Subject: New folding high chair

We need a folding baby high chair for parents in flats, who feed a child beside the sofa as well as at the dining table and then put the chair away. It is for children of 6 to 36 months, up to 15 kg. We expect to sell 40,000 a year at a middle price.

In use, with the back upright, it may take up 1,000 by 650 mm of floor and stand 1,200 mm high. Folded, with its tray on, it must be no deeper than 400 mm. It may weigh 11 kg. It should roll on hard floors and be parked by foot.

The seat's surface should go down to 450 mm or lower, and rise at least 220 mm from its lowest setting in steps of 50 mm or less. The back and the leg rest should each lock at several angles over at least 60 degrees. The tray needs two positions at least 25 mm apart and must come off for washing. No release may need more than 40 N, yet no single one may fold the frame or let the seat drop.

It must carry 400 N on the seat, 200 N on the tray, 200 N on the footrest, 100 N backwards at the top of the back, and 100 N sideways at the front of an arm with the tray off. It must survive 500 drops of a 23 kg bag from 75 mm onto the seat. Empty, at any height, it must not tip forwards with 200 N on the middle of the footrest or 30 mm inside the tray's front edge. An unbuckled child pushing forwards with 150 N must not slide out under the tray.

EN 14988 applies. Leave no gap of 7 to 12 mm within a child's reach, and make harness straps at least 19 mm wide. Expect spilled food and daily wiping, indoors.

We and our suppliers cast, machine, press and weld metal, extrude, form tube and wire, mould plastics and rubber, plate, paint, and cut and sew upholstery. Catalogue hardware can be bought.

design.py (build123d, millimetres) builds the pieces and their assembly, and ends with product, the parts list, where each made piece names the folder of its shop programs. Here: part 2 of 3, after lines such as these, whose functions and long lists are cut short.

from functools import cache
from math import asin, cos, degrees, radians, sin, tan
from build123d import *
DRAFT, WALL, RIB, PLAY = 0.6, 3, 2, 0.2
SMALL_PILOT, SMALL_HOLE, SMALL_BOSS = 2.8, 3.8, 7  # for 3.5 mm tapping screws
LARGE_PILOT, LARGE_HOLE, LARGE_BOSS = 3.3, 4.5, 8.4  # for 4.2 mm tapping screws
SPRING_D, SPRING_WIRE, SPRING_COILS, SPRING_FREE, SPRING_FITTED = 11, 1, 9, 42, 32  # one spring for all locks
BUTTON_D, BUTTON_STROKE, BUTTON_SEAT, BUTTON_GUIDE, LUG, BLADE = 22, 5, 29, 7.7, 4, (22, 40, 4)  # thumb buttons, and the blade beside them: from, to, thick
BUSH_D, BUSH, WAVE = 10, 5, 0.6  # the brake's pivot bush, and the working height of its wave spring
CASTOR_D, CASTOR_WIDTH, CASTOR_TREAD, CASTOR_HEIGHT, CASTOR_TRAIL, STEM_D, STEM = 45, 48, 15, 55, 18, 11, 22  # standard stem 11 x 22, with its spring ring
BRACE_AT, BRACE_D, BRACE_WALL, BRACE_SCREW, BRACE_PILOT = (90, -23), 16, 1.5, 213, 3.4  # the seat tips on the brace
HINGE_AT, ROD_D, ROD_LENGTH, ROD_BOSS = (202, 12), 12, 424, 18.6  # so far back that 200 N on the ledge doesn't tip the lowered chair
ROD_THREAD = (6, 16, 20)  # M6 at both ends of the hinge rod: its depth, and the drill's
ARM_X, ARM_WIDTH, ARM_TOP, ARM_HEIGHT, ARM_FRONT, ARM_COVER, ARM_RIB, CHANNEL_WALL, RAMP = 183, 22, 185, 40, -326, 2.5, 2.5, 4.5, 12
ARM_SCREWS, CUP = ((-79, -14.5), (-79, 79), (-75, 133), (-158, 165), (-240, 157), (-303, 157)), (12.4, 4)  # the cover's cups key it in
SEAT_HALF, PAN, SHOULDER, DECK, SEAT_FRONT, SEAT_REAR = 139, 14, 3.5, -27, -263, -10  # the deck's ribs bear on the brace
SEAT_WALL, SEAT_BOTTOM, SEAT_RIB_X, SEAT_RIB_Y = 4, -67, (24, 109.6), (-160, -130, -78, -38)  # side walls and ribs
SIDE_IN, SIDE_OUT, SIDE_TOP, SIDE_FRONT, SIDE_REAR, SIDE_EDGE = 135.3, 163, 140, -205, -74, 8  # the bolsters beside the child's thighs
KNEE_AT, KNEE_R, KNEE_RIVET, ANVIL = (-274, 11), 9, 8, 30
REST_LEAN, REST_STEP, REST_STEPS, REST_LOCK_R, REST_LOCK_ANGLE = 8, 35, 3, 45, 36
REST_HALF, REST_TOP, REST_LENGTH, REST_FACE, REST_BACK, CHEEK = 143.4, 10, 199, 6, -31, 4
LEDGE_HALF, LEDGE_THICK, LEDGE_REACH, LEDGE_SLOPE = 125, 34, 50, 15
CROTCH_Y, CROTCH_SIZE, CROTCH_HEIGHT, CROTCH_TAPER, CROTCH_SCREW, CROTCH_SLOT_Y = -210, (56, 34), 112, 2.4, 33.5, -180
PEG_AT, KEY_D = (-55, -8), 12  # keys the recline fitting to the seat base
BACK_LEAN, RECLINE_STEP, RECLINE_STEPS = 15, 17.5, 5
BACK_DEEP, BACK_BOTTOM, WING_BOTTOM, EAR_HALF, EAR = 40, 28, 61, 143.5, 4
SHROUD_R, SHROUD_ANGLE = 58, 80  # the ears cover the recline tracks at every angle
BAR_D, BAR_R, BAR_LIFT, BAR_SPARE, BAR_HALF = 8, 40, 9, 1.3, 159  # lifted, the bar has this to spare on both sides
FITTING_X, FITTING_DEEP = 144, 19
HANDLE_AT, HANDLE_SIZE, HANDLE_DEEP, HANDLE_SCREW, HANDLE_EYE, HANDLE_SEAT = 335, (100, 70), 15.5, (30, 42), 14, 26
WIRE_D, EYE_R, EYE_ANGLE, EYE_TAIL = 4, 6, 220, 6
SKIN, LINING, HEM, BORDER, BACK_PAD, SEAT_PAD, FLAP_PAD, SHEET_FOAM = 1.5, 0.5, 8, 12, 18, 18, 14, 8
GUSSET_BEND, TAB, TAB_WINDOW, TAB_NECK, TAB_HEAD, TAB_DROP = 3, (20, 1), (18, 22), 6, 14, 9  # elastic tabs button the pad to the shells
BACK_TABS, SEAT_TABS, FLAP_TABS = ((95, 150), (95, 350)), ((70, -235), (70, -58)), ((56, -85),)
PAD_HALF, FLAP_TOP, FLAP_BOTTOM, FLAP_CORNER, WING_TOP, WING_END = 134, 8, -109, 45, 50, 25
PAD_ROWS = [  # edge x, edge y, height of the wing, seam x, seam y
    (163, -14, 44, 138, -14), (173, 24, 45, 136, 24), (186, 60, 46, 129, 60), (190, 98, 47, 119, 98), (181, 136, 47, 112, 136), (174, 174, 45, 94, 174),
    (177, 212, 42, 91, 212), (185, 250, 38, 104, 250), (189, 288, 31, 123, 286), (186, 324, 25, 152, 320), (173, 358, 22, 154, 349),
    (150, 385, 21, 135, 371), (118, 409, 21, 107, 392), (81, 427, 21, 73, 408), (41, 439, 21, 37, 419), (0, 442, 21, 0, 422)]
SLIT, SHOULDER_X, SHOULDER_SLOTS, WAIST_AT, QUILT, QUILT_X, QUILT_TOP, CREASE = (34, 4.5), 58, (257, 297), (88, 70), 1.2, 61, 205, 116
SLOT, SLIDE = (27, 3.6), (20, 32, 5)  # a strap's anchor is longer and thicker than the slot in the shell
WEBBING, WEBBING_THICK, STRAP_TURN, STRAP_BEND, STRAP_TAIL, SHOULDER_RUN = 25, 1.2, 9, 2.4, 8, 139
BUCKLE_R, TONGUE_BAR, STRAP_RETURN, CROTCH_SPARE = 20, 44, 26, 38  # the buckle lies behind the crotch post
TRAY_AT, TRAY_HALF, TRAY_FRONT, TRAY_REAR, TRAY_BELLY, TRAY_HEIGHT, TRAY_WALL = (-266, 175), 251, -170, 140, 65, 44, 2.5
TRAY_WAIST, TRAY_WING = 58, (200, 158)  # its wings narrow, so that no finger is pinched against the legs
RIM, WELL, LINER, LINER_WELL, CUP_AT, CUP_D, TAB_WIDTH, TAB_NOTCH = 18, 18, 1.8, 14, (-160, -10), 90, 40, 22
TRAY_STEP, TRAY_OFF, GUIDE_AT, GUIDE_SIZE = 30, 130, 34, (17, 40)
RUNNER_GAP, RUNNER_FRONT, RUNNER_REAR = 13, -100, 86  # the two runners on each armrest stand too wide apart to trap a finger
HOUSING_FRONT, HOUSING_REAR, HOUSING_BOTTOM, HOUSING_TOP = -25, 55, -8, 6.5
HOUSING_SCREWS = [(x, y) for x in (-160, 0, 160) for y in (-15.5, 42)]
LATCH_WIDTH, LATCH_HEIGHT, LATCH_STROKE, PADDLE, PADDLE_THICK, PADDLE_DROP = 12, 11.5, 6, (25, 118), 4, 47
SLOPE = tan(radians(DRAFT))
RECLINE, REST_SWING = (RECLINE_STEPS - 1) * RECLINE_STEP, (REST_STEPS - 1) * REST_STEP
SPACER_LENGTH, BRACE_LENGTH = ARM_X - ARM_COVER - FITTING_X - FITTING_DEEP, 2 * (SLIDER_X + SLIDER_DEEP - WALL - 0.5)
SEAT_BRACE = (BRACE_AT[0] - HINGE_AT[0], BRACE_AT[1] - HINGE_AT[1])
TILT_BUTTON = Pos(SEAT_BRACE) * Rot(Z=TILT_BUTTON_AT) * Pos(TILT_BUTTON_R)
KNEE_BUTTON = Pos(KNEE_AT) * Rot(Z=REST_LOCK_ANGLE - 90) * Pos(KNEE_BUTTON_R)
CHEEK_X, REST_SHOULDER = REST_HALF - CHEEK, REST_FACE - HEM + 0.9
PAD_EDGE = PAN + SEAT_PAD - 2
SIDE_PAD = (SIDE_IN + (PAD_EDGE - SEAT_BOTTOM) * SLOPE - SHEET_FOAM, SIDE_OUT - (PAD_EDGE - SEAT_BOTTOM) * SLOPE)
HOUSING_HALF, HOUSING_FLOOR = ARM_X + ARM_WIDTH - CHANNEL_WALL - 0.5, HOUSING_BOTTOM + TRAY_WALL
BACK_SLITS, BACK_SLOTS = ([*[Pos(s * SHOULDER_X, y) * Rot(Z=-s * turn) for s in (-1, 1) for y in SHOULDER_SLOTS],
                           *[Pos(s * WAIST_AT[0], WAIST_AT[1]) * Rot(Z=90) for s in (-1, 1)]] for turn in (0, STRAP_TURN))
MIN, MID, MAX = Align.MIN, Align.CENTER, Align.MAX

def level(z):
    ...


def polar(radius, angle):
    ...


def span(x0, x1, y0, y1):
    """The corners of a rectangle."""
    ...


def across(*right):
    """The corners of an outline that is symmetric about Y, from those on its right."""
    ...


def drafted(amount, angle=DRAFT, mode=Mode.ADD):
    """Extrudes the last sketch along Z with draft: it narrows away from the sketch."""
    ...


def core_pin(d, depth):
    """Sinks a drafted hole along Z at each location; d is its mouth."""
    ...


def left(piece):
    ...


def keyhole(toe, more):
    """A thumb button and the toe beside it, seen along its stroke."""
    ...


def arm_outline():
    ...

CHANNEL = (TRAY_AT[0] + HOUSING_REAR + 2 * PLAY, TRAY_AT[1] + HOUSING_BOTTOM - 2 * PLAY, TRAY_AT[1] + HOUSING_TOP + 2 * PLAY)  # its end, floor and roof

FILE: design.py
def make_armrest():
    (rear, floor, roof), web, under, back = CHANNEL, ARM_WIDTH - WALL, ARM_TOP - ARM_HEIGHT, ARM_WIDTH - CHANNEL_WALL
    socket = ROD_LENGTH / 2 - ARM_X
    ribs = [((0, 0), (-44, 7), SEAT_BRACE), ((-60, 49), (-44, 7), (-50, -37), ARM_SCREWS[0], (-99, 26)),
            ((-44, 7), (-99, 26), (-60, 63), (-99, 96), (-39, 133), (-111, 133), (-72, ARM_TOP - 1.5), (-140, under + 1.5), (-176, ARM_TOP - 1.5), (rear, under + 1.5))]
    with BuildPart() as arm:
        add(arm_outline())
        drafted(ARM_WIDTH)
        fillet(arm.edges().group_by(Axis.Z)[-1].filter_by_position(Axis.X, ARM_FRONT + 0.5, ARM_TOP), 2)
        with BuildSketch():  # ribs and bosses
            offset(arm_outline(), -WALL, kind=Kind.INTERSECTION)
            Polygon(*span(ARM_FRONT, rear + WALL, floor - WALL, ARM_TOP), align=None, mode=Mode.SUBTRACT)
            with BuildSketch(mode=Mode.SUBTRACT):  # slanting ribs against twisting
                for rib in ribs:
                    for a, b in zip(rib, rib[1:]):
                        SlotCenterPoint((Vector(a) + Vector(b)) / 2, b, ARM_RIB)
            with Locations(*ARM_SCREWS[-2:]):
                Rectangle(ARM_RIB, ARM_HEIGHT, mode=Mode.SUBTRACT)
            for d, spots in ((SMALL_BOSS, ARM_SCREWS), (ROD_BOSS + 0.4, [(0, 0)]), (BRACE_D + 7, [SEAT_BRACE])):
                with Locations(*spots):
                    Circle(d / 2, mode=Mode.SUBTRACT)
            with Locations(TILT_BUTTON):
                add(keyhole(BLADE, WALL), mode=Mode.SUBTRACT)
        drafted(web, mode=Mode.SUBTRACT)
        with BuildSketch():  # the channel for the tray
            Polygon(*span(ARM_FRONT - 1, rear, floor, roof), align=None)
        drafted(back, mode=Mode.SUBTRACT)
        with BuildSketch(Plane.XZ.offset(-floor - PLAY)):  # a ramp at its mouth pushes the tray's bolt in
            Polygon((ARM_FRONT, back), (ARM_FRONT + RAMP, back), (ARM_FRONT, ARM_WIDTH - 0.6), align=None)
        extrude(amount=floor - roof + 2 * PLAY, mode=Mode.SUBTRACT)
        with BuildSketch(level(ARM_WIDTH)):  # a window for each position of the tray
            with Locations(*[(TRAY_AT[0] - y, TRAY_AT[1] + HOUSING_FLOOR + LATCH_HEIGHT / 2 - 0.1) for y in (0, TRAY_STEP)]):
                Rectangle(LATCH_WIDTH + 1, LATCH_HEIGHT + 1)
        drafted(-CHANNEL_WALL, mode=Mode.SUBTRACT)
        with BuildSketch(level(web)):  # the rod's socket rests on the slider's end
            Circle(ROD_BOSS / 2 + 0.05)
        drafted(socket + WALL - web)
        core_pin(ROD_D + 0.75, socket)
        Hole(3.3)
        with Locations(SEAT_BRACE):
            core_pin(BRACE_D + 0.7, ARM_WIDTH)
        with BuildSketch(level(ARM_WIDTH)), Locations(TILT_BUTTON):
            add(keyhole(BLADE, 0.15))
        drafted(-ARM_WIDTH, -DRAFT, Mode.SUBTRACT)
        with Locations(*ARM_SCREWS):
            core_pin(CUP[0] + PLAY, CUP[1])
            core_pin(SMALL_PILOT, web)
    return arm.part


def make_arm_cover():  # closes the armrest toward the child
    seat = ARM_WIDTH + PLAY - BUTTON_SEAT
    with BuildPart() as cover:
        with BuildSketch():
            add(arm_outline())
            Polygon(*span(ARM_FRONT - 1, CHANNEL[0], CHANNEL[1], ARM_TOP + 1), align=None, mode=Mode.SUBTRACT)
        drafted(-ARM_COVER, 3)
        for more, z, mode in ((ARM_COVER + 0.3, seat - ARM_COVER, Mode.ADD), (0.3, seat, Mode.SUBTRACT)):  # the cup for the tilt button's spring
            with BuildSketch(), Locations(TILT_BUTTON):
                Circle(BUTTON_D / 2 + more)
            drafted(z, mode=mode)
        with BuildSketch(), Locations(*ARM_SCREWS):
            Circle(CUP[0] / 2)
        drafted(CUP[1])
        with Locations(*[(*at, -ARM_COVER) for at in ARM_SCREWS]):
            core_pin(SMALL_BOSS + 0.6, CUP[1])
            Hole(SMALL_HOLE / 2)
        for at, d in (((0, 0), ROD_D + 0.6), (SEAT_BRACE, BRACE_D + 0.6), (TILT_BUTTON, BUTTON_GUIDE)):
            with Locations(at):
                Hole(d / 2)
    return cover.part


def make_tube(length):
    with BuildPart() as tube:
        Cylinder(BRACE_D / 2, length)
        Hole(BRACE_D / 2 - BRACE_WALL)
    return tube.part


def make_brace():
    with BuildPart() as brace:
        add(make_tube(BRACE_LENGTH))
        with Locations(*[Plane((0, 0, s * BRACE_SCREW), z_dir=(0, -1, 0)) for s in (-1, 1)]):
            Cylinder(BRACE_PILOT / 2, BRACE_D, align=(MID, MID, MIN), mode=Mode.SUBTRACT)
    return brace.part


def make_spacer():
    return make_tube(SPACER_LENGTH)


def make_hinge_rod():
    tap, thread, depth = ROD_THREAD
    with BuildPart() as rod:
        Cylinder(ROD_D / 2, ROD_LENGTH)
        with Locations(*rod.faces().filter_by(Plane.XY)):
            Hole(tap / 2, thread)
            Hole(tap / 2 - 0.5, depth)
    return rod.part


# ---- Seat


def seat_outline(inset):
    with BuildSketch() as outline:
        with Locations((0, SEAT_FRONT - 1 + inset)):
            RectangleRounded(2 * (PAD_HALF - inset), SEAT_REAR - SEAT_FRONT + 1 - 2 * inset, 16 - inset, align=(MID, MIN))
    return outline.sketch


def post_outline(more):
    """The crotch post's root, level with the deck."""
    more -= DECK * tan(radians(CROTCH_TAPER))
    with BuildSketch() as outline:
        RectangleRounded(CROTCH_SIZE[0] + 2 * more, CROTCH_SIZE[1] + 2 * more, 10 + more)
    return outline.sketch


def tab_places(spots):
    return [Pos(s * x, y) * Rot(Z=90 - s * 90) for x, y in spots for s in (-1, 1)]


def tab_fixings(shell, spots, face):
    """The shell with a window for each tab of the pad, and a T behind it that takes the tab's buttonhole."""
    with BuildPart() as fixed:
        add(shell)
        with BuildSketch(level(face)), Locations(*tab_places(spots)):
            Rectangle(*TAB_WINDOW, align=(MAX, MID))
        drafted(-WALL, -2, Mode.SUBTRACT)
        with Locations(*tab_places(spots)):
            for x, size in ((1, (WALL, TAB_NECK, TAB_DROP)), (-3, (6, TAB_NECK, WALL)), (-7.5, (WALL, TAB_HEAD, WALL))):
                with Locations((x, 0, face - TAB_DROP)):
                    Box(*size, align=(MID, MID, MIN))
    return fixed.part


def side_outline(inset):
    """A seat side, seen from beside the chair."""
    with BuildSketch() as outline:
        Polygon((SIDE_FRONT + inset, SEAT_BOTTOM), (SIDE_REAR - inset, SEAT_BOTTOM), (SIDE_REAR - 4 - inset, SIDE_TOP - inset),
                (SIDE_FRONT + 10 + inset, SIDE_TOP - inset), align=None)
        front, rear = outline.vertices().group_by(Axis.Y)[-1].sort_by(Axis.X)
        fillet(front, 50 - inset)
        fillet(rear, 20 - inset)
    return outline.sketch


def side_block(inset):
    """The right seat side's outside, or its hollow."""
    lean = (SIDE_TOP - SEAT_BOTTOM) * SLOPE
    with BuildPart() as block:
        with BuildSketch(Plane.YZ):
            add(side_outline(inset))
        extrude(amount=2 * SIDE_OUT)
        with BuildSketch(Plane.XZ):
            Polygon((SIDE_IN + inset, SEAT_BOTTOM), (SIDE_OUT - inset, SEAT_BOTTOM), (SIDE_OUT - inset - lean, SIDE_TOP), (SIDE_IN + inset + lean, SIDE_TOP), align=None)
        extrude(amount=-SEAT_FRONT, mode=Mode.INTERSECT)
        fillet(block.faces().sort_by(Axis.X)[-1].edges().sort_by(Axis.Z)[1:], SIDE_EDGE - inset)
    return block.part


def seat_side_holes():
    """Holes for rod, brace, key, knee rivet and the leg rest's button, on the right."""
    with BuildPart() as holes:
        with BuildSketch(Plane.YZ.offset(PAD_HALF)):
            for at, d in (((0, 0), ROD_D), (SEAT_BRACE, BRACE_D + PLAY), (PEG_AT, KEY_D), (KNEE_AT, KNEE_RIVET)):
                with Locations(at):
                    Circle(d / 2 + 0.1)
            with Locations(KNEE_BUTTON):
                add(keyhole(BLADE, PLAY))
        extrude(amount=60)
        with BuildSketch(Plane.YZ.offset(PAD_HALF)), Locations(KNEE_BUTTON):
            add(keyhole(BLADE, PLAY))
        extrude(amount=CHEEK_X + PLAY - BUTTON_SEAT - PAD_HALF, taper=DRAFT)
        with BuildSketch(Plane.YZ.offset(SEAT_RIB_X[1] - WALL)), Locations(KNEE_BUTTON):
            Circle(BUTTON_GUIDE / 2)
        extrude(amount=60)
    return holes.part

def make_seat_base():
    (knee_y, knee_z), inner, (button_y, button_z, _) = KNEE_AT, SEAT_HALF - SEAT_WALL, KNEE_BUTTON.position
    with BuildPart() as base:
        with BuildSketch(Plane.XZ):  # side walls
            Polygon((inner + 0.2, SEAT_BOTTOM - 1), (SEAT_HALF, SEAT_BOTTOM - 1), (SEAT_HALF - 0.8, knee_z + KNEE_R + 1), (inner - 0.2, knee_z + KNEE_R + 1),
                    (inner - 0.45, SHOULDER), align=None)
            mirror(about=Plane.YZ)
        extrude(amount=-2 * SEAT_FRONT, both=True)
        with BuildSketch(Plane.YZ):
            Polygon((SEAT_FRONT + 0.6, -40), (button_y - 16, SEAT_BOTTOM), (SIDE_REAR + 6, SEAT_BOTTOM), (SEAT_REAR + 1, DECK - 1), (6, -11), (0, 12.9),
                    (knee_y, knee_z + KNEE_R - 0.5), (knee_y + 2.75, knee_z - 10.7), align=None)
            Circle(13)
            with Locations(KNEE_AT):
                Circle(KNEE_R)
                with Locations(Rot(Z=-REST_LEAN - REST_SWING)):  # the beak that stops the raised leg rest
                    Polygon((-REST_SHOULDER - 0.2, -15), (-REST_SHOULDER - 0.2, 0), (-7, 0), (-2.5, -15), align=None)
        extrude(amount=2 * SEAT_HALF, both=True, mode=Mode.INTERSECT)
        with BuildSketch(level(DECK)):
            Polygon(*span(-inner - 1, inner + 1, SEAT_FRONT, SEAT_REAR), align=None)
        drafted(SHOULDER - DECK)
        with BuildSketch(level(SHOULDER)):  # the pan, inside the cover's hem
            add(seat_outline(SKIN))
        drafted(PAN - SHOULDER)
        with BuildPart(mode=Mode.SUBTRACT):  # the ribbed underside
            for z0, z1, wall in ((DECK, SHOULDER - WALL, 0), (SHOULDER - WALL, PAN - WALL, 0.3)):
                with BuildSketch(level(z0)):
                    if wall:
                        add(seat_outline(SKIN + WALL))
                    else:
                        Polygon(*span(-inner + 0.2, inner - 0.2, SEAT_FRONT + WALL, SEAT_REAR - WALL), align=None)
                    with Locations(*[(0, y) for y in SEAT_RIB_Y]):
                        Rectangle(2 * SEAT_HALF, RIB + 2 * wall, mode=Mode.SUBTRACT)
                    with Locations(*[(s * x, 0) for s in (-1, 1) for x in SEAT_RIB_X]):
                        Rectangle(RIB + 2 * wall, -3 * SEAT_FRONT, mode=Mode.SUBTRACT)
                    with Locations((0, CROTCH_Y)):  # the post's socket, its bosses, and thicker ribs under it
                        add(post_outline(PLAY + RIB + wall), mode=Mode.SUBTRACT)
                        SlotCenterToCenter(2 * CROTCH_SCREW, SMALL_BOSS + 2 * wall, mode=Mode.SUBTRACT)
                        with GridLocations(2 * SEAT_RIB_X[0], 0, 2, 1):
                            Rectangle(WALL + 2 * wall, 2 * (SEAT_RIB_Y[0] - CROTCH_Y) + 1, mode=Mode.SUBTRACT)
                drafted(z1 - z0)
        for z, to, less in ((PAN - WALL, PAD_HALF - WALL, 0), (SHOULDER - 1, inner + 2, PLAY)):  # two ribs guide each knee button up to its spring's seat
            with BuildSketch(level(z)):
                with Locations((SEAT_RIB_X[1], button_y)):
                    Rectangle(SEAT_WALL - less, BUTTON_D + 2 * WALL - less)
                    with GridLocations(0, BUTTON_D / 2, 1, 2):
                        Rectangle(to - SEAT_RIB_X[1], RIB + 1.5 - less, align=(MIN, MID))
                mirror(about=Plane.YZ)
            drafted(button_z - BUTTON_D / 2 - SEAT_WALL - z)
        with BuildPart(mode=Mode.PRIVATE) as hollow:
            add(side_block(WALL - PLAY))
            with BuildSketch(level(SIDE_TOP)), Locations((0, SEAT_RIB_Y[1])):
                Rectangle(3 * SIDE_OUT, RIB + 4)
            drafted(SEAT_BOTTOM - SIDE_TOP, mode=Mode.SUBTRACT)
        with BuildPart(mode=Mode.PRIVATE) as bolster:  # hollow from below; its ends run down the side wall as gussets
            add(side_block(0))
            with BuildSketch(Plane.XZ):
                Polygon((SEAT_HALF - 0.5, SEAT_BOTTOM), (SIDE_OUT + 1, SEAT_BOTTOM), (SIDE_OUT + 1, SHOULDER), (SIDE_OUT - 6, SHOULDER), align=None)
            extrude(amount=-SEAT_FRONT, mode=Mode.SUBTRACT)
        add([bolster.part, left(bolster.part)])
        add([hollow.part, left(hollow.part)], mode=Mode.SUBTRACT)
        with BuildSketch(level(PAN - WALL)), Locations((0, CROTCH_SLOT_Y)):  # a collar round the strap's slot
            Rectangle(SLOT[0] + 2 * WALL, SLOT[1] + 2 * WALL)
        drafted(WALL - PAN)
        with BuildSketch(level(PAN)), Locations((0, CROTCH_SLOT_Y)):
            RectangleRounded(*SLOT, 1)
        drafted(-PAN, mode=Mode.SUBTRACT)
        with BuildSketch(level(DECK)), Locations((0, CROTCH_Y)):
            add(post_outline(PLAY))
        drafted(PAN - DECK, CROTCH_TAPER, Mode.SUBTRACT)
        for z, d, depth in ((DECK, SMALL_PILOT, 12), (PAN, 4, DECK + 12 + RIB - PAN)):
            with GridLocations(2 * CROTCH_SCREW, 0, 2, 1), Locations((0, CROTCH_Y, z)):
                core_pin(d, depth)
        add([seat_side_holes(), seat_side_holes().mirror(Plane.YZ)], mode=Mode.SUBTRACT)
    return tab_fixings(base.part, SEAT_TABS, PAN)


def make_crotch_post():
    with BuildPart() as post:
        with BuildSketch(level(DECK)):
            add(post_outline(0))
        drafted(CROTCH_HEIGHT - DECK, CROTCH_TAPER)
        fillet(post.edges().group_by(Axis.Z)[-1], 4.5)
        with BuildSketch(level(DECK)):  # flange under the socket
            RectangleRounded(2 * CROTCH_SCREW + 12, CROTCH_SIZE[1] + 7, 8)
        extrude(amount=-WALL)
        with BuildSketch(level(DECK - WALL)):
            add(post_outline(-WALL))
        drafted(CROTCH_HEIGHT - DECK, CROTCH_TAPER, Mode.SUBTRACT)
        with GridLocations(2 * CROTCH_SCREW, 0, 2, 1):
            Hole(SMALL_HOLE / 2)
    return post.part


def flap_outline(inset):
    with BuildSketch() as outline:
        Polygon(*span(inset - PAD_HALF, PAD_HALF - inset, FLAP_BOTTOM + inset, FLAP_TOP - inset), align=None)
        fillet(outline.vertices().group_by(Axis.Y)[0], FLAP_CORNER - inset)
    return outline.sketch


def rest_outline():
    """The leg rest's frame, with its window."""
    with BuildSketch() as outline:
        with BuildLine():
            Polyline((0, -REST_TOP), (REST_HALF, -REST_TOP), (REST_HALF, -70))
            TangentArc((REST_HALF, -70), (LEDGE_HALF - 1, -REST_LENGTH), tangent=(0, -1))
            Polyline((LEDGE_HALF - 1, -REST_LENGTH), (0, -REST_LENGTH), (0, -REST_TOP))
        make_face()
        mirror(about=Plane.YZ)
        fillet(outline.vertices().group_by(Axis.Y)[0], 7)
        with BuildSketch(mode=Mode.SUBTRACT) as window:
            Polygon(*across((109, LEDGE_THICK - REST_LENGTH), (114, FLAP_BOTTOM - 1)), align=None)
            fillet(window.vertices().group_by(Axis.Y)[-1], 12)
    return outline.sketch


def rest_side_holes():
    with BuildPart() as holes:
        with BuildSketch(Plane.YZ.offset(CHEEK_X - 0.5)):
            Circle(KNEE_RIVET / 2 + 0.1)
            with PolarLocations(REST_LOCK_R, REST_STEPS, 180 + REST_LEAN + REST_LOCK_ANGLE, REST_SWING, endpoint=True):
                Rectangle(BLADE[1] - BLADE[0] + 0.8, BLADE[2] + 0.4)
        extrude(amount=50)
    return holes.part


def make_leg_rest():
    shoulder, first = REST_SHOULDER, 180 + REST_LEAN + REST_LOCK_ANGLE
    reach, ledge = REST_LOCK_R + 14, LEDGE_THICK - REST_LENGTH
    with BuildPart() as rest:
        for inset, mode in ((0, Mode.ADD), (WALL, Mode.SUBTRACT)):
            with BuildPart(mode=mode):
                with BuildSketch(level(REST_BACK)):
                    add(offset(rest_outline(), -inset, kind=Kind.INTERSECTION, mode=Mode.PRIVATE) if inset else rest_outline())
                    if inset:
                        Polygon(*span(-CHEEK_X - 0.3, CHEEK_X + 0.3, -REST_LENGTH, 0), align=None, mode=Mode.INTERSECT)
                drafted(shoulder - inset - REST_BACK)
                with BuildSketch(level(shoulder - inset)):  # the calf plate
                    add(flap_outline(SKIN + inset))
                drafted(REST_FACE - shoulder)
                with BuildPart():  # foot ledge
                    with BuildSketch(level(shoulder - inset - 0.01)):
                        with Locations((0, ledge - 0.35 - inset)):
                            RectangleRounded(2 * (LEDGE_HALF - 1.5 - inset), LEDGE_THICK - 0.7 - 2 * inset, 7 - inset, align=(MID, MAX))
                    drafted(LEDGE_REACH + 1)
                    split(bisect_by=Plane((0, ledge - inset, shoulder), z_dir=(0, *polar(-1, LEDGE_SLOPE))))
                    with BuildSketch(Plane.XZ):
                        with Locations((0, shoulder + LEDGE_REACH - inset)):
                            Ellipse(LEDGE_HALF + 12 - inset, LEDGE_REACH + 2 - inset, align=(MID, MAX))
                    extrude(amount=REST_LENGTH, mode=Mode.INTERSECT)
                if inset:  # ribs
                    with BuildSketch(level(shoulder + LEDGE_REACH)):
                        with GridLocations(64, 0, 4, 1):
                            Rectangle(RIB + 1, 3 * REST_LENGTH)
                    drafted(REST_BACK - shoulder - LEDGE_REACH, mode=Mode.SUBTRACT)
        with BuildSketch(Plane.YZ):  # room for the seat's nose
            Polygon((0, shoulder - WALL), (-58, shoulder - WALL), (-66, REST_BACK), (0, REST_BACK), align=None)
        extrude(amount=CHEEK_X + 0.5, both=True, mode=Mode.SUBTRACT)
        with BuildSketch(level(REST_FACE)):  # room for the anvil that sets the knee rivets
            Polygon(*span(PAD_HALF - ANVIL, PAD_HALF, -REST_TOP - 0.6, FLAP_TOP), align=None)
            mirror(about=Plane.YZ)
        drafted(shoulder - WALL - REST_FACE, mode=Mode.SUBTRACT)
        with BuildPart():  # cheeks
            with BuildSketch(Plane.XZ):
                Polygon((CHEEK_X, shoulder - RIB), (CHEEK_X + 0.6, -reach - 1), (REST_HALF - 0.4, -reach - 1), (REST_HALF, REST_BACK),
                        (REST_HALF - (KNEE_R + 1 - REST_BACK) * SLOPE, KNEE_R + 1), (CHEEK_X + 0.15, KNEE_R + 1), align=None)
                mirror(about=Plane.YZ)
            extrude(amount=2 * reach, both=True)
            with BuildSketch(Plane.YZ):
                with BuildLine():
                    Polyline(polar(reach, first - 8), (-69, REST_BACK), (-69, shoulder - 1), (-50, shoulder - 1), polar(KNEE_R - 0.1, 100), (KNEE_R - 0.1, 0),
                             polar(reach, first + REST_SWING + 12))
                    RadiusArc(polar(reach, first - 8), polar(reach, first + REST_SWING + 12), -reach)
                make_face()
                Circle(KNEE_R)
            extrude(amount=REST_HALF, both=True, mode=Mode.INTERSECT)
        add([rest_side_holes(), rest_side_holes().mirror(Plane.YZ)], mode=Mode.SUBTRACT)
    return tab_fixings(rest.part, FLAP_TABS, REST_FACE)


# ---- Backrest


def pad_stations():
    """Up one side of the back pad and down the other: the edge, the way inward, the height of the wing, and the seam."""
    rows = PAD_ROWS + [(-x, y, high, -seam_x, seam_y) for x, y, high, seam_x, seam_y in PAD_ROWS[-2::-1]]
    edge = [Vector(x, y) for x, y, *_ in rows]
    ways = [(edge[min(k + 1, len(rows) - 1)] - edge[max(k - 1, 0)]).normalized() for k in range(len(rows))]
    return [(at, Vector(-way.Y, way.X), row[2], Vector(*row[3:])) for at, way, row in zip(edge, ways, rows)]


def back_outline(inset):
    with BuildSketch() as outline:
        with BuildLine():
            rim = Spline(*[at + inward * inset for at, inward, _, _ in pad_stations()])
            Line(rim @ 0, rim @ 1)
        make_face()
    return outline.sketch


def back_block(inset, top):
    """The shell's outside, or its hollow."""
    with BuildPart() as block:
        for z, draft in ((-BACK_DEEP, 0), (top, 0.45)):
            with BuildSketch(level(z)):
                add(back_outline(SKIN - 0.45 + inset + draft))
        loft(ruled=True)
        split(bisect_by=Plane((0, WING_BOTTOM + inset, -BACK_DEEP), z_dir=(0, 1, -0.011)))
        with BuildSketch(level(-BACK_DEEP)):
            half = EAR_HALF - (EAR if inset else 0)
            Polygon(*span(-half, half, BACK_BOTTOM + inset, 2 * WING_BOTTOM), align=None)
        drafted(BACK_DEEP + top)
    return block.part


def back_side_holes():
    """The hinge bore and the slot that guides the cross bar, on the right."""
    with BuildPart() as holes:
        with BuildSketch(Plane.YZ.offset(EAR_HALF - EAR - 1)):
            with Locations((0, -PAN)):
                Circle(ROD_D / 2 + PLAY)
            SlotCenterPoint((BAR_R + (BAR_LIFT + BAR_SPARE) / 2, -PAN), (BAR_R, -PAN), BAR_D + 0.4)
        extrude(amount=100)
    return holes.part


def make_backrest():
    screws = [(s * HANDLE_SCREW[0], HANDLE_AT + HANDLE_SCREW[1]) for s in (-1, 1)]
    with BuildPart() as shell:
        add(back_block(0, 0))
        with BuildPart(mode=Mode.SUBTRACT):  # the ribbed back
            add(back_block(WALL, -WALL))
            with BuildSketch(level(-WALL)):
                with GridLocations(2 * EAR_HALF - EAR - 0.4, 0, 2, 1), Locations((0, WING_BOTTOM)):
                    Rectangle(EAR - 0.3, 400, align=(MID, MIN))
            drafted(WALL - BACK_DEEP, mode=Mode.SUBTRACT)
            with BuildSketch(level(-WALL)):
                with GridLocations(60, 0, 2, 1), Locations((0, WING_BOTTOM)):
                    Rectangle(RIB + 0.2, HANDLE_AT - WING_BOTTOM - 20, align=(MID, MIN))
                with GridLocations(260, 0, 2, 1), Locations((0, 110), (0, 200), (0, HANDLE_AT - 21)):
                    Rectangle(200, RIB + 0.2)
            drafted(-9, mode=Mode.SUBTRACT)
        with BuildPart():  # ears
            for z in (SHROUD_R, -SHROUD_R - PAN):
                with BuildSketch(level(-BACK_DEEP)):
                    Polygon(*span(EAR_HALF - EAR, EAR_HALF, -PAN - 0.5, WING_BOTTOM), align=None)
                    mirror(about=Plane.YZ)
                drafted(z + BACK_DEEP)
            with BuildSketch(Plane.YZ) as ear:
                with BuildLine():
                    front, rear = (Vector(0, -PAN) + polar(SHROUD_R, s * SHROUD_ANGLE) for s in (1, -1))
                    Polyline(front, (0, 0), (-PAN, -6), (-PAN, -BACK_DEEP), rear)
                    ThreePointArc(front, (SHROUD_R, -PAN), rear)
                make_face()
                fillet(ear.vertices().filter_by_position(Axis.X, 1, SHROUD_R), 5)
            extrude(amount=EAR_HALF, both=True, mode=Mode.INTERSECT)
        with BuildSketch(level(-WALL)):  # collars round the slots
            with Locations(*BACK_SLOTS):
                Rectangle(SLOT[0] + 2 * WALL, SLOT[1] + 2 * WALL)
        drafted(WALL - HEM)
        with BuildSketch(level(-WALL)):  # bosses for the handle, and the spring's seat
            with Locations(*screws):
                Circle(LARGE_BOSS / 2)
        drafted(-HANDLE_DEEP - 2 * PLAY)
        with BuildSketch(level(-WALL)):
            with Locations((0, HANDLE_AT + HANDLE_SEAT + SPRING_FITTED)):
                Rectangle(SPRING_D, WALL, align=(MID, MIN))
        drafted(-SPRING_D - 1)
        with Locations(*[(*at, -WALL - HANDLE_DEEP - 2 * PLAY) for at in screws]):
            core_pin(SMALL_PILOT, HANDLE_DEEP)
        with BuildSketch(), Locations(*BACK_SLOTS):
            RectangleRounded(*SLOT, 1)
        drafted(-HEM, mode=Mode.SUBTRACT)
        add([back_side_holes(), back_side_holes().mirror(Plane.YZ)], mode=Mode.SUBTRACT)
    return tab_fixings(shell.part, BACK_TABS, 0)


def make_recline_fitting():
    upright, outer = 90 - BACK_LEAN, BAR_R + BAR_LIFT + BAR_D / 2 + BAR_SPARE + WALL
    with BuildSketch() as track:  # an arc with a notch for each angle of the back
        SlotArc(Edge.make_circle(BAR_R + BAR_LIFT, start_angle=upright - RECLINE + 1, end_angle=upright - 1), BAR_D + 2 * BAR_SPARE)
        with PolarLocations(BAR_R + BAR_LIFT / 2, RECLINE_STEPS, upright, -RECLINE, endpoint=True):
            SlotCenterToCenter(BAR_LIFT, BAR_D + 0.7)
    with BuildSketch() as outline:
        with BuildLine():
            Polyline(polar(outer, upright + 12), (PEG_AT[0] - 9, PEG_AT[1] + 6), (PEG_AT[0] - 9, PEG_AT[1] - 9), (7, -9), (14, -3),
                     polar(outer, upright - RECLINE - 11))
            RadiusArc(polar(outer, upright - RECLINE - 11), polar(outer, upright + 12), -outer)
        make_face()
        fillet(outline.vertices(), 7)
    with BuildPart() as fitting:
        with BuildSketch():
            add(outline.sketch)
        drafted(FITTING_DEEP)
        with BuildSketch(level(FITTING_DEEP)):  # cored from outside, so that the ear sweeps a smooth face
            offset(outline.sketch, -WALL)
            with BuildSketch(mode=Mode.SUBTRACT):  # the rim that holds the notches
                Polygon((0, -6), polar(3 * outer, -20), polar(3 * outer, upright + 2.5), (-7.5, 0), align=None)
                Circle(BAR_R - BAR_D / 2 - 2.6, mode=Mode.SUBTRACT)
            Circle(ROD_D / 2 + WALL, mode=Mode.SUBTRACT)
            with Locations(PEG_AT):
                Circle(KEY_D / 2 + 2.6, mode=Mode.SUBTRACT)
        drafted(WALL - FITTING_DEEP, mode=Mode.SUBTRACT)
        with BuildSketch():
            add(track.sketch)
        drafted(FITTING_DEEP - WALL, mode=Mode.SUBTRACT)
        for d, z in ((KEY_D + 3, SEAT_HALF - FITTING_X), (KEY_D + 0.1, SEAT_HALF - FITTING_X - 4)):
            with BuildSketch():
                with Locations(PEG_AT):
                    Circle(d / 2)
            drafted(z)
        with BuildSketch(level(FITTING_DEEP)):
            with Locations(PEG_AT):
                Circle(KEY_D / 2 - 0.5)
        drafted(1 - FITTING_DEEP, mode=Mode.SUBTRACT)
        with Locations((*PEG_AT, 1)):
            core_pin(KEY_D - 5, SEAT_HALF - FITTING_X - 5)
        core_pin(ROD_D + 0.7, FITTING_DEEP)
    return fitting.part


def make_cross_bar():
    with BuildPart() as bar:
        Cylinder(BAR_D / 2, 2 * BAR_HALF)
        chamfer(bar.edges().filter_by(GeomType.CIRCLE), 0.5)
    return bar.part


PULL_LENGTH = HANDLE_AT + HANDLE_EYE - BAR_R


def make_pull_rod():  # an eye round the cross bar and one in the handle
    with BuildPart() as rod:
        with BuildLine() as path:
            Line((0, 0, 0), (0, PULL_LENGTH, 0))
            for y, way, side in ((0, -1, Vector(0, 0, -1)), (PULL_LENGTH, 1, Vector(-1, 0, 0))):
                points = [Vector(0, y + way * EYE_R * sin(radians(a))) + side * EYE_R * (1 - cos(radians(a))) for a in (0, 90, EYE_ANGLE)]
                eye = ThreePointArc(*points)
                Line(eye @ 1, eye @ 1 + eye % 1 * EYE_TAIL)
        with BuildSketch(path.wire() ^ 0):
            Circle(WIRE_D / 2)
        sweep(path=path.wire())
    return rod.part


def make_recline_handle():
    (width, height), floor = HANDLE_SIZE, 2.5 - HANDLE_DEEP
    with BuildPart() as handle:
        with BuildSketch() as outline:
            RectangleRounded(width, height, 16, align=(MID, MIN))
        drafted(-HANDLE_DEEP, 2)
        fillet(handle.edges().group_by(Axis.Z)[0], 3)
        with BuildSketch():
            offset(outline.sketch, -2.5)
            Polygon(*span(EYE_R - WIRE_D / 2 - 0.7, EYE_R + WIRE_D / 2 + 0.7, -1, 5), align=None)
            with Locations((0, HANDLE_EYE)):
                Circle(EYE_R - WIRE_D / 2 - 0.2, mode=Mode.SUBTRACT)
            Polygon(*span(-8, 8, HANDLE_SEAT - 2.2, height), align=None, mode=Mode.SUBTRACT)  # the spring's box
            Polygon(*span(-6.1, 6.1, HANDLE_SEAT - 0.1, height - 2.5), align=None)
        drafted(floor, mode=Mode.SUBTRACT)
        with BuildSketch(level(floor)):  # a rib under the eye backs its post
            with Locations((0, HANDLE_EYE)):
                Rectangle(RIB + 0.5, 2 * HANDLE_EYE - 3)
        drafted(EYE_R - PAN - WIRE_D / 2 + WALL - 0.1 - floor)
        with BuildSketch(level(floor)):  # the slots' lower ends stop the hand's pull; the upper ends leave the bar to seat itself
            with GridLocations(2 * HANDLE_SCREW[0], 0, 2, 1), Locations((0, HANDLE_SCREW[1] + (BAR_SPARE - BAR_LIFT) / 2)):
                SlotCenterToCenter(BAR_LIFT + BAR_SPARE, LARGE_BOSS, rotation=90)
        extrude(amount=-2.5, mode=Mode.SUBTRACT)
        with Locations((0, HANDLE_EYE)):
            core_pin(3, floor)
    return handle.part




def back_slits():
    with BuildSketch() as slits, Locations(*BACK_SLITS):
        RectangleRounded(*SLIT, 2)
    return slits.sketch


def seat_openings():
    with BuildSketch() as openings:
        with Locations((0, CROTCH_Y)):
            RectangleRounded(*CROTCH_SIZE, 10)
        with Locations((0, CROTCH_SLOT_Y)):
            RectangleRounded(*SLIT, 2)
    return openings.sketch


def back_notches():
    """Room for the ears and the recline fittings, under the wings."""
    with BuildSketch() as notches:
        Polygon(*span(EAR_HALF - EAR - 3 * SKIN, 2 * EAR_HALF, -BACK_BOTTOM, WING_BOTTOM), align=None)
        mirror(about=Plane.YZ)
    return notches.sketch


def wing_section(edge, inward, high, seam, under, bottom):
    """From the hem up over the bound edge and the wing, into the seam; under: how far below the skin's face."""
    wide, low = (seam - edge).length, BACK_PAD - 1
    run, fall = wide - BORDER, high - 2 - low
    guide = [Vector(point) for point in ((0, bottom), (0, high - 7), (0, high + 1), (7, high + 1), (BORDER, high - 2), (BORDER + 0.45 * run, high - 2 + run / 15),
                                         (BORDER + 0.8 * run, low + 0.7 * fall + run / 30), (wide, low), (wide + 2, low - 4), (wide + 2, bottom))]
    normals = [(b - a).normalized().cross(Vector(0, 0, 1)) for a, b in zip(guide, guide[1:])]
    points = [tuple(at + (a + b) * under / (1 + a.dot(b)) - Vector(under, 0))[:2] for at, a, b in zip(guide, normals[:1] + normals, normals + normals[-1:])]
    with BuildLine(Plane(edge + inward * under, x_dir=seam - edge, z_dir=(seam - edge).cross(Vector(0, 0, 1)))) as section:
        Polyline(*points[7:], *points[:2])
        Bezier(*points[1:5])
        Bezier(*points[4:8])
    return section.wire()


@cache
def wing_cushion(under, bottom):
    """The bound edge and the two wings: a horseshoe round the middle panel."""
    with BuildPart() as pad:
        add(Solid.make_loft([wing_section(*station, under, bottom - 2) for station in pad_stations()]))
        split(bisect_by=level(bottom))
        with BuildSketch(Plane.YZ), Locations((WING_BOTTOM - SKIN + under, WING_TOP - under)):  # the wings' rounded ends
            RectangleRounded(10 * WING_TOP, 4 * WING_TOP, WING_END - under, align=(MIN, MAX))
        extrude(amount=2 * EAR_HALF, both=True, mode=Mode.INTERSECT)
    return pad.part

def panel_outline(inset):
    """The back's middle panel, inside the seam."""
    seam = [at + (at - edge).normalized() * 2 for edge, _, _, at in pad_stations()[1:-1]]
    ways = [(b - a).normalized() for a, b in zip(seam[:1] + seam, seam[1:] + seam[-1:])]
    points = [at + Vector(-way.Y, way.X) * inset for at, way in zip(seam, ways)]
    with BuildSketch() as outline:
        with BuildLine():
            rim = Spline(*[(at.X, max(at.Y, BACK_BOTTOM - SKIN + inset)) for at in points])
            Line(rim @ 0, rim @ 1)
        make_face()
        fillet(outline.vertices(), 6 - inset)
    return outline.sketch


def back_cushion(under, bottom):
    inner, outer = (SHOULDER_X + s * (SLIT[0] / 2 + 6) for s in (-1, 1))
    seams = [((s * QUILT_X, 0), (s * QUILT_X, QUILT_TOP), 3) for s in (-1, 1)]
    creases = [((-inner, y), (inner, y), 6) for y in SHOULDER_SLOTS] + [((s * outer, SHOULDER_SLOTS[1]), (s * CREASE, SHOULDER_SLOTS[1]), 6) for s in (-1, 1)]
    with BuildPart() as pad:
        with BuildSketch(level(bottom)):
            add(panel_outline(under))
        extrude(amount=BACK_PAD - under - bottom, dir=(0, 0, 1))
        fillet(pad.edges().group_by(Axis.Z)[-1], 2.5 - under)
        for start, end, radius in seams + creases:
            line = Edge.make_line((*start, BACK_PAD + radius - QUILT), (*end, BACK_PAD + radius - QUILT))
            with BuildSketch(Plane(line @ 0.5, x_dir=line % 0, z_dir=(0, 0, 1))):
                SlotCenterToCenter(line.length, 2 * (radius + under))
                split(bisect_by=Plane.XZ)
            revolve(axis=Axis(line), mode=Mode.SUBTRACT)
    return pad.part


def cushion(outline, high, under, bottom):
    """A flat cushion: a bound edge, a line of stitches and a puffed middle."""
    with BuildPart() as pad:
        for inset, top, radius in ((0, high - 2, 4.5), (BORDER - 5, high, 6)):
            with BuildPart() as layer:
                with BuildSketch(level(bottom)):
                    add(outline(inset + under))
                extrude(amount=top - under - bottom)
                fillet(layer.edges().group_by(Axis.Z)[-1], radius - under)
    return pad.part


def pierced(piece, openings):
    with BuildPart() as cut:
        add(piece)
        extrude(openings, amount=3 * BACK_PAD, both=True, mode=Mode.SUBTRACT)
    return cut.part


def die_cut(outline, thick):
    with BuildPart() as sheet:
        extrude(outline, amount=thick, dir=(0, 0, 1))
    return sheet.part


def make_back_cover():
    return pierced(back_cushion(0, 0) - back_cushion(SKIN, -HEM), back_slits())


def make_back_foam():  # in two layers
    return die_cut(panel_outline(2.5) - back_slits(), SHEET_FOAM)


def make_wing_cover():
    return wing_cushion(0, 0) - wing_cushion(SKIN, -HEM)


def make_wing_foam():
    return split(wing_cushion(SKIN, -HEM), level(LINING))


def make_back_lining():
    return die_cut(split(back_outline(SKIN), Plane.ZX.offset(BACK_BOTTOM)) - back_notches() - back_slits(), LINING)


def make_seat_cover():
    return pierced(cushion(seat_outline, SEAT_PAD, 0, -HEM) - cushion(seat_outline, SEAT_PAD, SKIN, -2 * HEM), seat_openings())


def make_seat_foam():  # in two layers
    return die_cut(seat_outline(BORDER) - seat_openings(), SHEET_FOAM)


def make_seat_lining():
    return die_cut(seat_outline(SKIN) - seat_openings(), LINING)


def make_flap_cover():
    return cushion(flap_outline, FLAP_PAD, 0, 0) - cushion(flap_outline, FLAP_PAD, SKIN, -HEM)


def make_flap_foam():
    return die_cut(flap_outline(BORDER), FLAP_PAD - SKIN - LINING)


def make_flap_lining():
    return die_cut(flap_outline(SKIN), LINING)


def side_cushion(under, bottom):
    with BuildPart() as pad:
        with BuildSketch(Plane.YZ):
            add(side_outline(under - SKIN))
        extrude(amount=(SIDE_PAD[1] - SIDE_PAD[0]) / 2 + SKIN - under, both=True)
        fillet(pad.edges().filter_by(Axis.X, reverse=True).filter_by_position(Axis.Z, SEAT_BOTTOM + 1, 2 * SIDE_TOP), SIDE_EDGE + SKIN - under)
        split(bisect_by=level(bottom))
    return pad.part


def make_side_cover():  # pulled down over a seat side
    return side_cushion(0, PAD_EDGE) - side_cushion(SKIN, PAD_EDGE - HEM)


def make_side_foam():
    return die_cut(split(side_outline(SIDE_EDGE), Plane.ZX.offset(PAD_EDGE)), SHEET_FOAM)


def make_gusset(run):
    return make_strap(run, 2 * PAD_HALF, SKIN, GUSSET_BEND)


def make_pad_tab():  # bought buttonhole elastic
    wide, thick = TAB
    with BuildPart() as tab:
        with BuildSketch(Plane.XZ):
            Polygon((1 - TAB_WINDOW[0], 0), (-4, 0), (-4, -TAB_DROP - 7), (-4 - thick, -TAB_DROP - 7), (-4 - thick, -thick), (1 - TAB_WINDOW[0], -thick), align=None)
        extrude(amount=wide / 2, both=True)
        with Locations((0, 0, -TAB_DROP)):
            Box(TAB_WINDOW[0], TAB_NECK, WALL, align=(MID, MID, MIN), mode=Mode.SUBTRACT)
    return tab.part


# ---- Harness


def make_strap(run, wide=WEBBING, thick=WEBBING_THICK, radius=STRAP_BEND):
    """Webbing that starts along Z; its straights and bends follow in turn, and a positive bend turns toward X."""
    with BuildPart() as strap:
        with BuildLine(Plane.XZ):
            last = Line((0, 0), (0, run[0]))
            for angle, straight in zip(run[1::2], run[2::2]):
                bend = JernArc(Vector(last @ 1), Vector(last % 1), radius, -angle)
                last = Line(bend @ 1, bend @ 1 + bend % 1 * straight)
        with BuildSketch():
            Rectangle(thick, wide)
        sweep()
    return strap.part


def strap_loop(at, turn):
    """A frame whose outer bar, at that place, takes a strap's end."""
    with BuildSketch() as loop:
        with Locations(Location(at, turn)), Locations((-4, 0)):
            RectangleRounded(10.4, WEBBING + 7, 2)
            Rectangle(5.6, WEBBING + 1, mode=Mode.SUBTRACT)
    return loop.sketch


def make_tongue():  # bought with the buckle
    run = polar(SHOULDER_RUN, -90 - STRAP_TURN)
    top = (SHOULDER_X + run[0], SHOULDER_SLOTS[0] + run[1] - WAIST_AT[1])
    with BuildPart() as tongue:
        with BuildSketch():
            add([strap_loop((TONGUE_BAR, 0), 0), strap_loop(top, 90 - STRAP_TURN)])
            Polygon((4, -7), (BUCKLE_R + 2, -7), (TONGUE_BAR - 8, -13), (TONGUE_BAR - 8, 13), (30, 12), (top[0] + 1, top[1] - 19), (top[0] + 9, top[1] - 9.5),
                    (top[0] - 11, top[1] - 6.5),
                    (top[0] - 6, top[1] - 18), (BUCKLE_R + 3, 7), (4, 7), align=None)
        extrude(amount=1.2, both=True)
    return tongue.part


def make_buckle():  # bought
    with BuildPart() as buckle:
        with Locations((0, 0, -2.9)):
            Cylinder(BUCKLE_R, 10, align=(MID, MID, MIN))
            fillet(buckle.edges().group_by(Axis.Z)[-1], 4)
            Cylinder(BUCKLE_R / 2, 11.5, align=(MID, MID, MIN))
        with BuildSketch():
            add(strap_loop((0, -BUCKLE_R - 7), -90))
        extrude(amount=1.2, both=True)
        with GridLocations(2 * BUCKLE_R + 7.6, 0, 2, 1):
            Box(2 * BUCKLE_R, 14.2, 2.6, mode=Mode.SUBTRACT)
    return buckle.part


def make_strap_slide():  # bought
    with BuildPart() as slide:
        with BuildSketch():
            RectangleRounded(*SLIDE[:2], 3)
            with GridLocations(8, 0, 2, 1):
                Rectangle(4, WEBBING + 0.2, mode=Mode.SUBTRACT)
        extrude(amount=SLIDE[2] / 2, both=True)
        Box(SLIDE[0], WEBBING + 0.2, WEBBING_THICK + 0.1, mode=Mode.SUBTRACT)
    return slide.part


# ---- Tray


def tray_outline(inset):
    with BuildSketch() as outline:
        with BuildLine():
            rim = Polyline(*across((TRAY_HALF, TRAY_FRONT + 50), (TRAY_HALF, TRAY_WAIST), *[(x, TRAY_REAR) for x in TRAY_WING], (115, TRAY_BELLY)))
            ThreePointArc(rim @ 0, (0, TRAY_FRONT), rim @ 1)
        make_face()
        fillet(outline.vertices().group_by(Axis.Y)[0], 70)
        fillet(outline.vertices().filter_by_position(Axis.Y, TRAY_WAIST - 1, TRAY_REAR + 1), 35)
        if inset:
            offset(amount=-inset)
    return outline.sketch


def tray_block(inset):
    """The tray's outside, or its hollow."""
    with BuildPart() as block:
        with BuildSketch():
            add(tray_outline(inset))
        drafted(TRAY_HEIGHT - inset, 2)
        fillet(block.edges().group_by(Axis.Z)[-1], 4 - inset)
        with BuildPart(mode=Mode.SUBTRACT) as well:
            with BuildSketch(level(TRAY_HEIGHT)):
                add(tray_outline(RIM - inset))
            drafted(-WELL - inset, 10)
            fillet(well.edges().group_by(Axis.Z)[0], 5 + inset)
    return block.part


def make_tray():
    under, runner = TRAY_HEIGHT - WELL - TRAY_WALL + 0.5, ARM_TOP - TRAY_AT[1] + 0.1
    with BuildPart() as tray:
        add(tray_block(0))
        add(tray_block(TRAY_WALL), mode=Mode.SUBTRACT)
        with BuildSketch(level(under)):  # runners on the armrests, and ribs over the latches
            with GridLocations(2 * ARM_X + ARM_WIDTH, 0, 2, 1), GridLocations(RUNNER_GAP + RIB, 0, 2, 1):
                Polygon(*span(-RIB / 2, RIB / 2, RUNNER_FRONT, RUNNER_REAR), align=None)
        drafted(runner - under)
        with BuildSketch(level(under)):  # guides outside the armrests, so that both take a push from the side
            with GridLocations(2 * (ARM_X + ARM_WIDTH + 0.5) + GUIDE_SIZE[0], 0, 2, 1), Locations((0, GUIDE_AT)):
                Rectangle(*GUIDE_SIZE)
                Rectangle(GUIDE_SIZE[0] - 2 * RIB, GUIDE_SIZE[1] - 2 * RIB, mode=Mode.SUBTRACT)
        drafted(1 - under)
        with BuildSketch(level(under)):
            with GridLocations(0, 8, 1, 2):
                Rectangle(2 * ARM_X - 6, RIB)
            with Locations(*HOUSING_SCREWS):
                Circle(SMALL_BOSS / 2)
        drafted(HOUSING_TOP - under)
        with Locations(*[(*at, HOUSING_TOP) for at in HOUSING_SCREWS]):
            core_pin(SMALL_PILOT, under - HOUSING_TOP - 0.5)
        with BuildSketch():  # notches where the armrests pass, with a step that blunts the skirt's end
            Polygon(*span(ARM_X - ARM_COVER - 1, ARM_X + ARM_WIDTH + 1, TRAY_REAR - 20, TRAY_REAR + 1), align=None)
            Polygon(*span(ARM_X, ARM_X + ARM_WIDTH + 5, TRAY_REAR - 13, TRAY_REAR + 1), align=None)
            mirror(about=Plane.YZ)
        drafted(runner + 0.5, 3, Mode.SUBTRACT)
        with BuildSketch():  # notches and barbs for the liner's tabs
            with GridLocations(2 * TRAY_HALF, 0, 2, 1):
                Rectangle(12, TAB_WIDTH + 10)
        drafted(TAB_NOTCH, 3, Mode.SUBTRACT)
        with BuildSketch(Plane.XZ):
            Polygon((TRAY_HALF - 2, TAB_NOTCH), (TRAY_HALF + 0.3, TAB_NOTCH), (TRAY_HALF + 0.3, TAB_NOTCH + 1), (TRAY_HALF - 2, TAB_NOTCH + 7), align=None)
            mirror(about=Plane.YZ)
        extrude(amount=TAB_WIDTH / 4, both=True)
    return tray.part


def liner_window():
    with BuildPart() as window:
        with BuildSketch(Plane.YZ.offset(TRAY_HALF - 1.5)):
            with Locations((0, TAB_NOTCH - TRAY_HEIGHT - 0.1)):
                Rectangle(TAB_WIDTH / 2 + 1, 7, align=(MID, MIN))
        extrude(amount=50)
    return window.part


def make_liner():
    with BuildPart() as liner:
        with BuildSketch():
            add(tray_outline(3))
            Rectangle(2 * TRAY_HALF, TAB_WIDTH)
        extrude(amount=LINER)
        with BuildSketch() as wells:
            add(tray_outline(RIM + 4))
            Polygon(*span(-TRAY_HALF, CUP_AT[0] + CUP_D / 2 + 14, TRAY_FRONT, TRAY_REAR), align=None, mode=Mode.SUBTRACT)
            Polygon(*span(-TRAY_HALF, TRAY_HALF, TRAY_BELLY - RIM - 6, TRAY_REAR), align=None, mode=Mode.SUBTRACT)
            fillet([v for v in wells.vertices() if v.X < -100 or v.Y > 0], 25)
            with Locations(CUP_AT):
                Circle(CUP_D / 2)
        drafted(-LINER_WELL, 15)
        fillet(liner.edges().group_by(Axis.Z)[0], 6)
        with BuildPart(mode=Mode.SUBTRACT) as hollows:
            with BuildSketch(level(LINER)):
                offset(wells.sketch, -1.4)
            drafted(-LINER_WELL, 15)
            fillet(hollows.edges().group_by(Axis.Z)[0], 6 - LINER)
        with BuildSketch(level(LINER)):  # tabs that snap over the tray's barbs
            with GridLocations(2 * TRAY_HALF + 0.8, 0, 2, 1):
                Rectangle(2.4, TAB_WIDTH)
        drafted(TAB_NOTCH - TRAY_HEIGHT - 6 - LINER)
        add([liner_window(), liner_window().mirror(Plane.YZ)], mode=Mode.SUBTRACT)
    return liner.part


def make_latch_housing():
    high, channel = HOUSING_TOP - HOUSING_BOTTOM, LATCH_WIDTH / 2 + 0.4
    wells = [(x, y + (3 if y > 0 else 0)) for x, y in HOUSING_SCREWS]
    with BuildPart() as housing:
        with BuildSketch(level(HOUSING_TOP)) as outline:
            with Locations((0, HOUSING_FRONT)):
                RectangleRounded(2 * HOUSING_HALF, HOUSING_REAR - HOUSING_FRONT, 4, align=(MID, MIN))
        drafted(-high)
        with BuildSketch(level(HOUSING_TOP)):
            offset(outline.sketch_local, -TRAY_WALL)
            Rectangle(2 * HOUSING_HALF, 2 * (channel + RIB), mode=Mode.SUBTRACT)
            with GridLocations(2 * ARM_X + 8, 0, 2, 1):
                Rectangle(RIB, 3 * HOUSING_REAR, mode=Mode.SUBTRACT)
            with Locations(*wells):
                Rectangle(18.4, 18.4, mode=Mode.SUBTRACT)
            Rectangle(2 * HOUSING_HALF + 2, 2 * channel)
        drafted(TRAY_WALL - high, mode=Mode.SUBTRACT)
        with BuildSketch(level(HOUSING_BOTTOM)):  # screw wells, too wide to trap a finger
            with Locations(*wells):
                Rectangle(14, 14)
        drafted(high - WALL, mode=Mode.SUBTRACT)
        with Locations(*HOUSING_SCREWS):
            Hole(SMALL_HOLE / 2)
        with BuildSketch(level(HOUSING_BOTTOM)):  # the slots' ends stop the paddles
            Polygon(*span(PADDLE[0] - LATCH_STROKE - 0.1, PADDLE[1] + 0.1, -PADDLE_THICK / 2 - 0.3, PADDLE_THICK / 2 + 0.3), align=None)
            mirror(about=Plane.YZ)
        extrude(amount=TRAY_WALL, mode=Mode.SUBTRACT)
    return housing.part


def make_tray_latch():
    seat, tip = SPRING_FITTED / 2, ARM_X + ARM_WIDTH
    with BuildPart() as latch:
        with BuildSketch() as paddle:
            Polygon((PADDLE[0], 1), (PADDLE[0], -6), (PADDLE[0] + 16, -PADDLE_DROP), (PADDLE[1] - 2, -PADDLE_DROP), (PADDLE[1], -6), (PADDLE[1], 1), align=None)
            fillet(paddle.vertices().group_by(Axis.Y)[0], 14)
        extrude(amount=PADDLE_THICK / 2, both=True)
        fillet(latch.edges().filter_by(Axis.Z, reverse=True).filter_by_position(Axis.Y, -2 * PADDLE_DROP, 0), 1.5)
        for way in (-1, 1):  # the ribbed bolt
            with BuildSketch() as bolt:
                Polygon(*span(seat, tip, 0, LATCH_HEIGHT), align=None)
                chamfer(bolt.vertices().group_by(Axis.X)[-1], 1)
            drafted(way * LATCH_WIDTH / 2)
        with BuildSketch(Plane.XZ):  # lead-in
            Polygon((tip - 2, LATCH_WIDTH / 2 + 0.5), (tip + 0.5, LATCH_WIDTH / 2 + 0.5), (tip + 0.5, LATCH_WIDTH / 2 - 2), align=None)
            mirror(about=Plane.XZ)
        extrude(amount=2 * LATCH_HEIGHT, both=True, mode=Mode.SUBTRACT)
        for way in (-1, 1):
            with BuildSketch(level(way * LATCH_WIDTH / 2)):
                with Locations(((seat + tip) / 2, LATCH_HEIGHT / 2)), GridLocations((tip - seat - 2) / 5, 0, 5, 1):
                    Rectangle((tip - seat - 2) / 5 - 2.5, LATCH_HEIGHT - 5)
            drafted(-way * (LATCH_WIDTH - WALL) / 2, mode=Mode.SUBTRACT)
        with BuildSketch(Plane.YZ.offset(seat + 1)):  # centres the spring
            with Locations((LATCH_HEIGHT / 2, 0)):
                Rectangle(8, WALL)
        extrude(amount=-6)
    return latch.part


# ---- Bought parts


def make_tapping_screw(d, length):
    with BuildPart() as screw:
        with BuildSketch(Plane.XZ):
            Polygon((0, -length), (0.1 * d, -length), (d / 2, 0.8 * d - length), (d / 2, 0), (0.95 * d, 0), (0.95 * d, 0.48 * d), (0.63 * d, 0.83 * d),
                    (0, 0.83 * d), align=None)
        revolve(axis=Axis.Z)
        with Locations((0, 0, 0.83 * d)), PolarLocations(0, 2, angular_range=180):
            Box(d, 0.2 * d, 0.8 * d, mode=Mode.SUBTRACT)
    return screw.part


def make_rod_screw():
    with BuildPart() as screw:
        with BuildSketch(Plane.XZ):
            Polygon((0, -16), (2.4, -16), (3, -15.4), (3, 0), (5.25, 0), (5.25, 0.5), (4.75, 1.3), (3.7, 2.5), (2.1, 3.3), (0, 3.3), align=None)
        revolve(axis=Axis.Z)
    return screw.part


def make_rivet(d, grip):
    """A semi-tubular rivet as set: an oval head, and a bored tip that is rolled over without swelling the shank."""
    head, roll, bore = 0.92 * d, 0.75 * d, 0.35 * d
    with BuildPart() as rivet:
        with BuildSketch(Plane.XZ):
            with BuildLine():
                Polyline((head, 0.075 * d), (head, 0), (d / 2, 0), (d / 2, -grip), (roll, -grip))
                ThreePointArc((roll, -grip), (0.55 * d, -grip - 0.15 * d), (bore, -grip))
                Polyline((bore, -grip), (0, 0.2 * d - grip), (0, 0.3 * d))
                TangentArc((0, 0.3 * d), (head, 0.075 * d), tangent=(1, 0))
            make_face()
        revolve(axis=Axis.Z)
    return rivet.part


def make_blind_rivet(grip):
    d, head, rim, crown, bulb, bore = 4.8, 10.1, 0.7, 2, 7, 2.95 / 2
    with BuildPart() as body:
        with BuildSketch(Plane.XZ):
            with BuildLine():
                Polyline((head / 2, rim), (head / 2, 0), (d / 2, 0), (d / 2, -grip))
                Spline((d / 2, -grip), (bulb / 2, -grip - 0.4 * d), (0.54 * d, -grip - d), tangents=((1, 0), (-0.2, -1)))
                Polyline((0.54 * d, -grip - d), (bore, -grip - d), (bore, crown))
                ThreePointArc((bore, crown), (0.32 * head, rim + 0.72 * (crown - rim)), (head / 2, rim))
            make_face()
        revolve(axis=Axis.Z)
    return body.part


def make_mandrel(grip):
    with BuildPart() as mandrel, Locations((0, 0, -grip - 4.8)):
        Cylinder(2.95 / 2, grip + 5.4, align=(MID, MID, MIN))
        Cylinder(2.2, 1.9, align=(MID, MID, MAX))
        fillet(mandrel.edges().group_by(Axis.Z)[0], 1.2)
    return mandrel.part


def make_washer(bore, outside, thick, gap=0):
    with BuildPart() as washer:
        with BuildSketch():
            Circle(outside / 2)
            Circle(bore / 2, mode=Mode.SUBTRACT)
            if gap:
                Rectangle(outside, gap, align=(MIN, MID), mode=Mode.SUBTRACT)
        extrude(amount=thick)
    return washer.part


def make_wave_spring():
    thick = 0.15
    rims = [Edge.make_spline([(*polar(radius, a), (WAVE - thick) / 2 * (1 + cos(radians(3 * a)))) for a in range(0, 360, 10)], periodic=True) for radius in (5.1, 7.5)]
    with BuildPart() as spring:
        extrude(Face.make_surface_from_curves(*rims), amount=thick, dir=(0, 0, 1))
    return spring.part


CASTOR_AXLE = Location((0, CASTOR_TRAIL, CASTOR_D / 2 - CASTOR_HEIGHT), (0, 90, 0))


def make_castor_stem():
    with BuildPart() as stem:
        with BuildSketch(Plane.XZ):
            Polygon((0, STEM), (STEM_D / 2 - 1, STEM), (STEM_D / 2, STEM - 1), (STEM_D / 2, 0), (8, 0), (8, -1.5), (4, -1.5), (4, -22), (0, -22), align=None)
        revolve(axis=Axis.Z)
        with Locations((0, 0, 0.7 * STEM)):  # the spring ring, closed by the socket
            Cylinder(STEM_D / 2 + 0.02, 1.5)
    return stem.part
